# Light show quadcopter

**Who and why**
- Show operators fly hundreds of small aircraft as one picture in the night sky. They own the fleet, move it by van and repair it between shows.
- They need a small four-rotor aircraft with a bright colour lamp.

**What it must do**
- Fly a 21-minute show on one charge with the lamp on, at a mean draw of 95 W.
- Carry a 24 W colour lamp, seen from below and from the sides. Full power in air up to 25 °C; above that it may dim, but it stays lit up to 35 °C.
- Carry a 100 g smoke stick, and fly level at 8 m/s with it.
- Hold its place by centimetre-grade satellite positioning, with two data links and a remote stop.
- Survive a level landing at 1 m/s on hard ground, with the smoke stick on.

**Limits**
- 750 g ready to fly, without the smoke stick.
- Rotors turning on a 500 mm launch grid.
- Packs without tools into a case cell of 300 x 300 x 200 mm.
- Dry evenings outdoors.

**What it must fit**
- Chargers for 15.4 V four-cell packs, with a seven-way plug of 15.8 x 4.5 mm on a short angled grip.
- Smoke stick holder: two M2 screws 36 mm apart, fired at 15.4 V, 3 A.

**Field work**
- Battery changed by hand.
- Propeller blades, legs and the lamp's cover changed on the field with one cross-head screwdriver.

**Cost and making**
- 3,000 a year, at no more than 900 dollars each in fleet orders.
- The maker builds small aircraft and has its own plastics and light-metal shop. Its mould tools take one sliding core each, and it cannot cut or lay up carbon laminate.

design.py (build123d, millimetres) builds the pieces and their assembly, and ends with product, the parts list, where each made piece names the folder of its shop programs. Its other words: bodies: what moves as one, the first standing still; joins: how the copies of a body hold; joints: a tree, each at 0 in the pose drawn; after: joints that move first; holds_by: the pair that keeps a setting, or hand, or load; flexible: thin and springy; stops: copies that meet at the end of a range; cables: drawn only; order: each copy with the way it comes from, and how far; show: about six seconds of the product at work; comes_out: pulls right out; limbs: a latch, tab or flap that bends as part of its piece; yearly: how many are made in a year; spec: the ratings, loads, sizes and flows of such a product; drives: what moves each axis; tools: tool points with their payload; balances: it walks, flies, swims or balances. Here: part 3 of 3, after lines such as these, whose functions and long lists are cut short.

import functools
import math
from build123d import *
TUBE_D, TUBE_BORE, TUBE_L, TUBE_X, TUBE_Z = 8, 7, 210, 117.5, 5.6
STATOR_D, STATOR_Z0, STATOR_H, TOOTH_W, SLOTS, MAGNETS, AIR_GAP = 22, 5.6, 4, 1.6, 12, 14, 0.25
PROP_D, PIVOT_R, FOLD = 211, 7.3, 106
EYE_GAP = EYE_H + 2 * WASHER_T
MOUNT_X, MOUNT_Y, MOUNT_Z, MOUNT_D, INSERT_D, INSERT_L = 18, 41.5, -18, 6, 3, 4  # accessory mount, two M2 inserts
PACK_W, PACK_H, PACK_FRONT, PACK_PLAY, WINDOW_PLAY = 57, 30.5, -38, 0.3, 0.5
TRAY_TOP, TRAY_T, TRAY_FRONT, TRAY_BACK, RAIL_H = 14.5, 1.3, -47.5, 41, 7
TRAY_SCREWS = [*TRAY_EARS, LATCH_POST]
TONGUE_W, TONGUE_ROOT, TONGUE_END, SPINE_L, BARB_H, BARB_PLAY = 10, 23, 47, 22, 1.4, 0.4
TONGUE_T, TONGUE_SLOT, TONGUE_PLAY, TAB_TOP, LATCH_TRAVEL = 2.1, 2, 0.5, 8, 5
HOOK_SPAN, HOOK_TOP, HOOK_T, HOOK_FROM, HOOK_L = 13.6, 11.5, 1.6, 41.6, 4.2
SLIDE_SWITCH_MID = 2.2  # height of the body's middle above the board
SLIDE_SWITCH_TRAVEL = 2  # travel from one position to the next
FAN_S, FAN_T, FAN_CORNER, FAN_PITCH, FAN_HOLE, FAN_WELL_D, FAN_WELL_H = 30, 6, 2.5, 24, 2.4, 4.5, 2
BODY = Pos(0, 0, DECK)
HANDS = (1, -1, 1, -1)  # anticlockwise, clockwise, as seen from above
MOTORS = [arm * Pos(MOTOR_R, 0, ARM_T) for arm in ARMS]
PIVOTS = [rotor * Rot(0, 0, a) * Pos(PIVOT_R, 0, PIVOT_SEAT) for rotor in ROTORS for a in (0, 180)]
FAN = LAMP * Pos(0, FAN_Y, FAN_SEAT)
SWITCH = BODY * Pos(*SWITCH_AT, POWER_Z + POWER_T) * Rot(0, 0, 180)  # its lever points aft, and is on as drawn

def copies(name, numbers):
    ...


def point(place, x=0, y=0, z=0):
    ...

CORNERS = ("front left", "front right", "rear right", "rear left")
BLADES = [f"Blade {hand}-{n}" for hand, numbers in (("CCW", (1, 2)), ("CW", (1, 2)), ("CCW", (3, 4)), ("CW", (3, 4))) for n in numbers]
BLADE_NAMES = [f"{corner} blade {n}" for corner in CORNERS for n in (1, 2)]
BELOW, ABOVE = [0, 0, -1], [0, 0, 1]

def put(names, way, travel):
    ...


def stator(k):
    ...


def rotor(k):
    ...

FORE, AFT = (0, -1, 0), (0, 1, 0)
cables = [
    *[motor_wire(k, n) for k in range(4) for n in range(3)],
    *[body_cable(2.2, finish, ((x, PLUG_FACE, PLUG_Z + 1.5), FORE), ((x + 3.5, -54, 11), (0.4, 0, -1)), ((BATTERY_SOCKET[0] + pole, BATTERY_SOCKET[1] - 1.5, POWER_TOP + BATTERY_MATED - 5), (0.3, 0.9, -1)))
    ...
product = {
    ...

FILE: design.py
    "joints": [*[{"name": f"{corner} rotor", "type": "hinge", "on": "frame", "moves": f"{corner} rotor", "at": point(place, z=STATOR_Z0), "axis": [0, 0, hand]} for corner, place, hand in zip(CORNERS, MOTORS, HANDS)],
               *[{"name": name, "type": "hinge", "on": f"{CORNERS[k // 2]} rotor", "moves": name, "at": point(PIVOTS[k], z=EYE_GAP / 2), "axis": ABOVE, "range": [-FOLD, FOLD],
                  "holds_by": [f"Spring washer-{k + 1}", BLADES[k]]} for k, name in enumerate(BLADE_NAMES)],
               {"name": "battery", "type": "slide", "on": "frame", "moves": "battery", "at": point(BODY, z=TRAY_TOP + PACK_H / 2), "axis": [0, 1, 0], "range": [0, 88],
                "comes_out": True, "after": {"latch": LATCH_TRAVEL}, "holds_by": ["Battery tray-1", "Battery-1"]},
               {"name": "power switch", "type": "slide", "on": "frame", "moves": "switch lever", "at": point(SWITCH, z=SLIDE_SWITCH_MID), "axis": [-1, 0, 0], "range": [0, SLIDE_SWITCH_TRAVEL],
                "holds_by": ["Power switch-1", "Switch lever-1"]},
               {"name": "lamp fan", "type": "hinge", "on": "frame", "moves": "lamp fan", "at": point(FAN, z=FAN_T / 2), "axis": ABOVE}],
    "limbs": [{"name": "latch", "of": "Battery tray-1", "box": [[-HOOK_SPAN / 2 - 0.1, TONGUE_ROOT + TONGUE_SLOT / 2, TAB_TOP], [HOOK_SPAN / 2 + 0.1, TONGUE_END + 1, TRAY_TOP + 2]],
               "at": point(BODY, y=TONGUE_ROOT, z=TRAY_TOP - TONGUE_T / 2), "axis": [-1, 0, 0], "range": [0, LATCH_TRAVEL]}],
    "stops": [{"joint": name, "at": end, "between": [BLADES[k], f"Hub-{k // 2 + 1}"]} for k, name in enumerate(BLADE_NAMES) for end in (-FOLD, FOLD)]
             + [{"joint": "latch", "at": LATCH_TRAVEL, "between": ["latch", "Lower shell-1"]}],
    # 900 rpm/V is 0.0106 N m an ampere: 3.3 A without a pause, 5.2 A at peak.
    # A rotor lifts 183 g at 5900 rpm on 0.023 N m and 18 W, 208 g with the payload on 0.026, and 340 g at 8000 rpm on 0.043.
    "drives": [{"joint": f"{corner} rotor", "by": [f"Motor stator-{k}", f"Motor bell-{k}"], "rated": 0.035, "peak": 0.055, "speed": 8000 * 6, "brake": False} for k, corner in enumerate(CORNERS, 1)],
    "tools": [{"on": "Lower shell-1", "at": point(BODY, 0, MOUNT_Y, MOUNT_Z), "payload_kg": 0.1}],  # a smoke stick, screwed to the two inserts behind the dome; estimated
    "cables": cables,
    "order": [
        {"put": ["Centre plate-1"]}, put(copies("Arm dowel", 8), BELOW, 10),
        put(copies("Arm", 4), BELOW, 15), put(copies("Arm screw", 8), ABOVE, 15), put(copies("Arm nut", 8), BELOW, 10),
        put(copies("Standoff screw", 4), ABOVE, 15), put(copies("Upper standoff", 4), BELOW, 15),
        # The dowelled frame is its own jig: each tube slides through its two clamps, and is bonded once their screws are tight.
        put(copies("Tube clamp", 4), ABOVE, 20), put(copies("Clamp screw", 8), BELOW, 15), put(copies("Side tube", 2), FORE, TUBE_L + 10),
        *[put(stator(k) + rotor(k), ABOVE, 30) for k in range(1, 5)],
        put(copies("Motor screw", 16), BELOW, 15),
        put(copies("Leg", 4), BELOW, 15), put(copies("Leg screw", 8), ABOVE, 15),
        {"group": "flight controller", "steps": [{"put": ["Flight board-1"]}, put(copies("Damper", 4), BELOW, 10)]},
        put(["@flight controller"], ABOVE, 20), put(copies("Damper screw", 4), ABOVE, 15), put(copies("Damper nut", 4), BELOW, 20),
        # The two film antennas come with the tray, and their plugs are pressed on through its rear windows.
        {"group": "tray", "steps": [{"put": ["Battery tray-1"]}, put(["Battery plug-1"], ABOVE, 15), put(copies("Plug screw", 2), ABOVE, 15), put(copies("Film antenna", 2), FORE, 15)]},
        put(["@tray"], ABOVE, 25), put(copies("Tray screw", len(TRAY_SCREWS)), BELOW, 20),
        # With both shells off, all sockets of the power board lie open at its edges, and motors, battery, balance lead and harness are plugged in.
        {"group": "power unit", "steps": [{"put": ["Power board-1"]}, put(["Power switch-1", "Switch lever-1"], ABOVE, 10)]},
        put(["@power unit"], BELOW, 20), put(copies("Lower standoff", 4), BELOW, 15),

        # The canopy is held 50 above its place while its two leads are pressed on through the tray's front windows.
        {"group": "canopy", "steps": [{"put": ["Canopy-1"]}, put(["Link antenna-1"], BELOW, 20), put(["Antenna holder-1"], ABOVE, 50), put(copies("Holder screw", 2), ABOVE, 15),
                                      put(["Antenna feed-1", "Antenna helix-1"], ABOVE, 15), put(["Antenna cover-1"], ABOVE, 65)]},
        put(["@canopy"], ABOVE, 50), put(copies("Canopy screw", 4), BELOW, 25),
        {"group": "belly", "steps": [{"put": ["Lower shell-1"]}, put(copies("Accessory insert", 2), BELOW, 10)]},
        put(["@belly"], BELOW, 30), put(copies("Belly screw", 4), BELOW, 15),
        # The lamp's lead is laid through the sink before the fan covers it. It is plugged in through the belly's window, and its slack is drawn down as the sink goes on.
        {"group": "cooler", "steps": [{"put": ["Heat sink-1"]}, put(["Fan frame-1", "Fan rotor-1"], ABOVE, 15), put(copies("Fan screw", 2), ABOVE, 15)]},
        put(["@cooler"], BELOW, 15), put(copies("Sink screw", 4), BELOW, 15),
        put(["Thermal foil-1"], BELOW, 15), put(["Lamp board-1"], BELOW, 15), put(copies("Lamp screw", 4), BELOW, 15), put(["Dome-1"], BELOW, 20),
        put(copies("Pivot washer", 8), ABOVE, 15), put(BLADES, ABOVE, 15), put(copies("Spring washer", 8), ABOVE, 15),
        put(copies("Hub", 4), ABOVE, 20), put(copies("Pivot screw", 8), ABOVE, 15),
        put(["Battery-1"], AFT, 90),
    ],
    "show": [{"move": {name: 70 for name in BLADE_NAMES}, "seconds": 0.8},
             {"move": {**{name: 0 for name in BLADE_NAMES}, **{f"{corner} rotor": 180 for corner in CORNERS}}, "seconds": 1.2},
             {"light": True, "seconds": 0.3},
             {"move": {f"{corner} rotor": 3600 for corner in CORNERS}, "seconds": 4, "steady": True}],
    "spec": {"size": [None, None, 185], "grams": 730, "volts": 15.4, "watts": 108, "run_hours": 0.35},  # 451 square with the blades along the sides, 268 folded
}
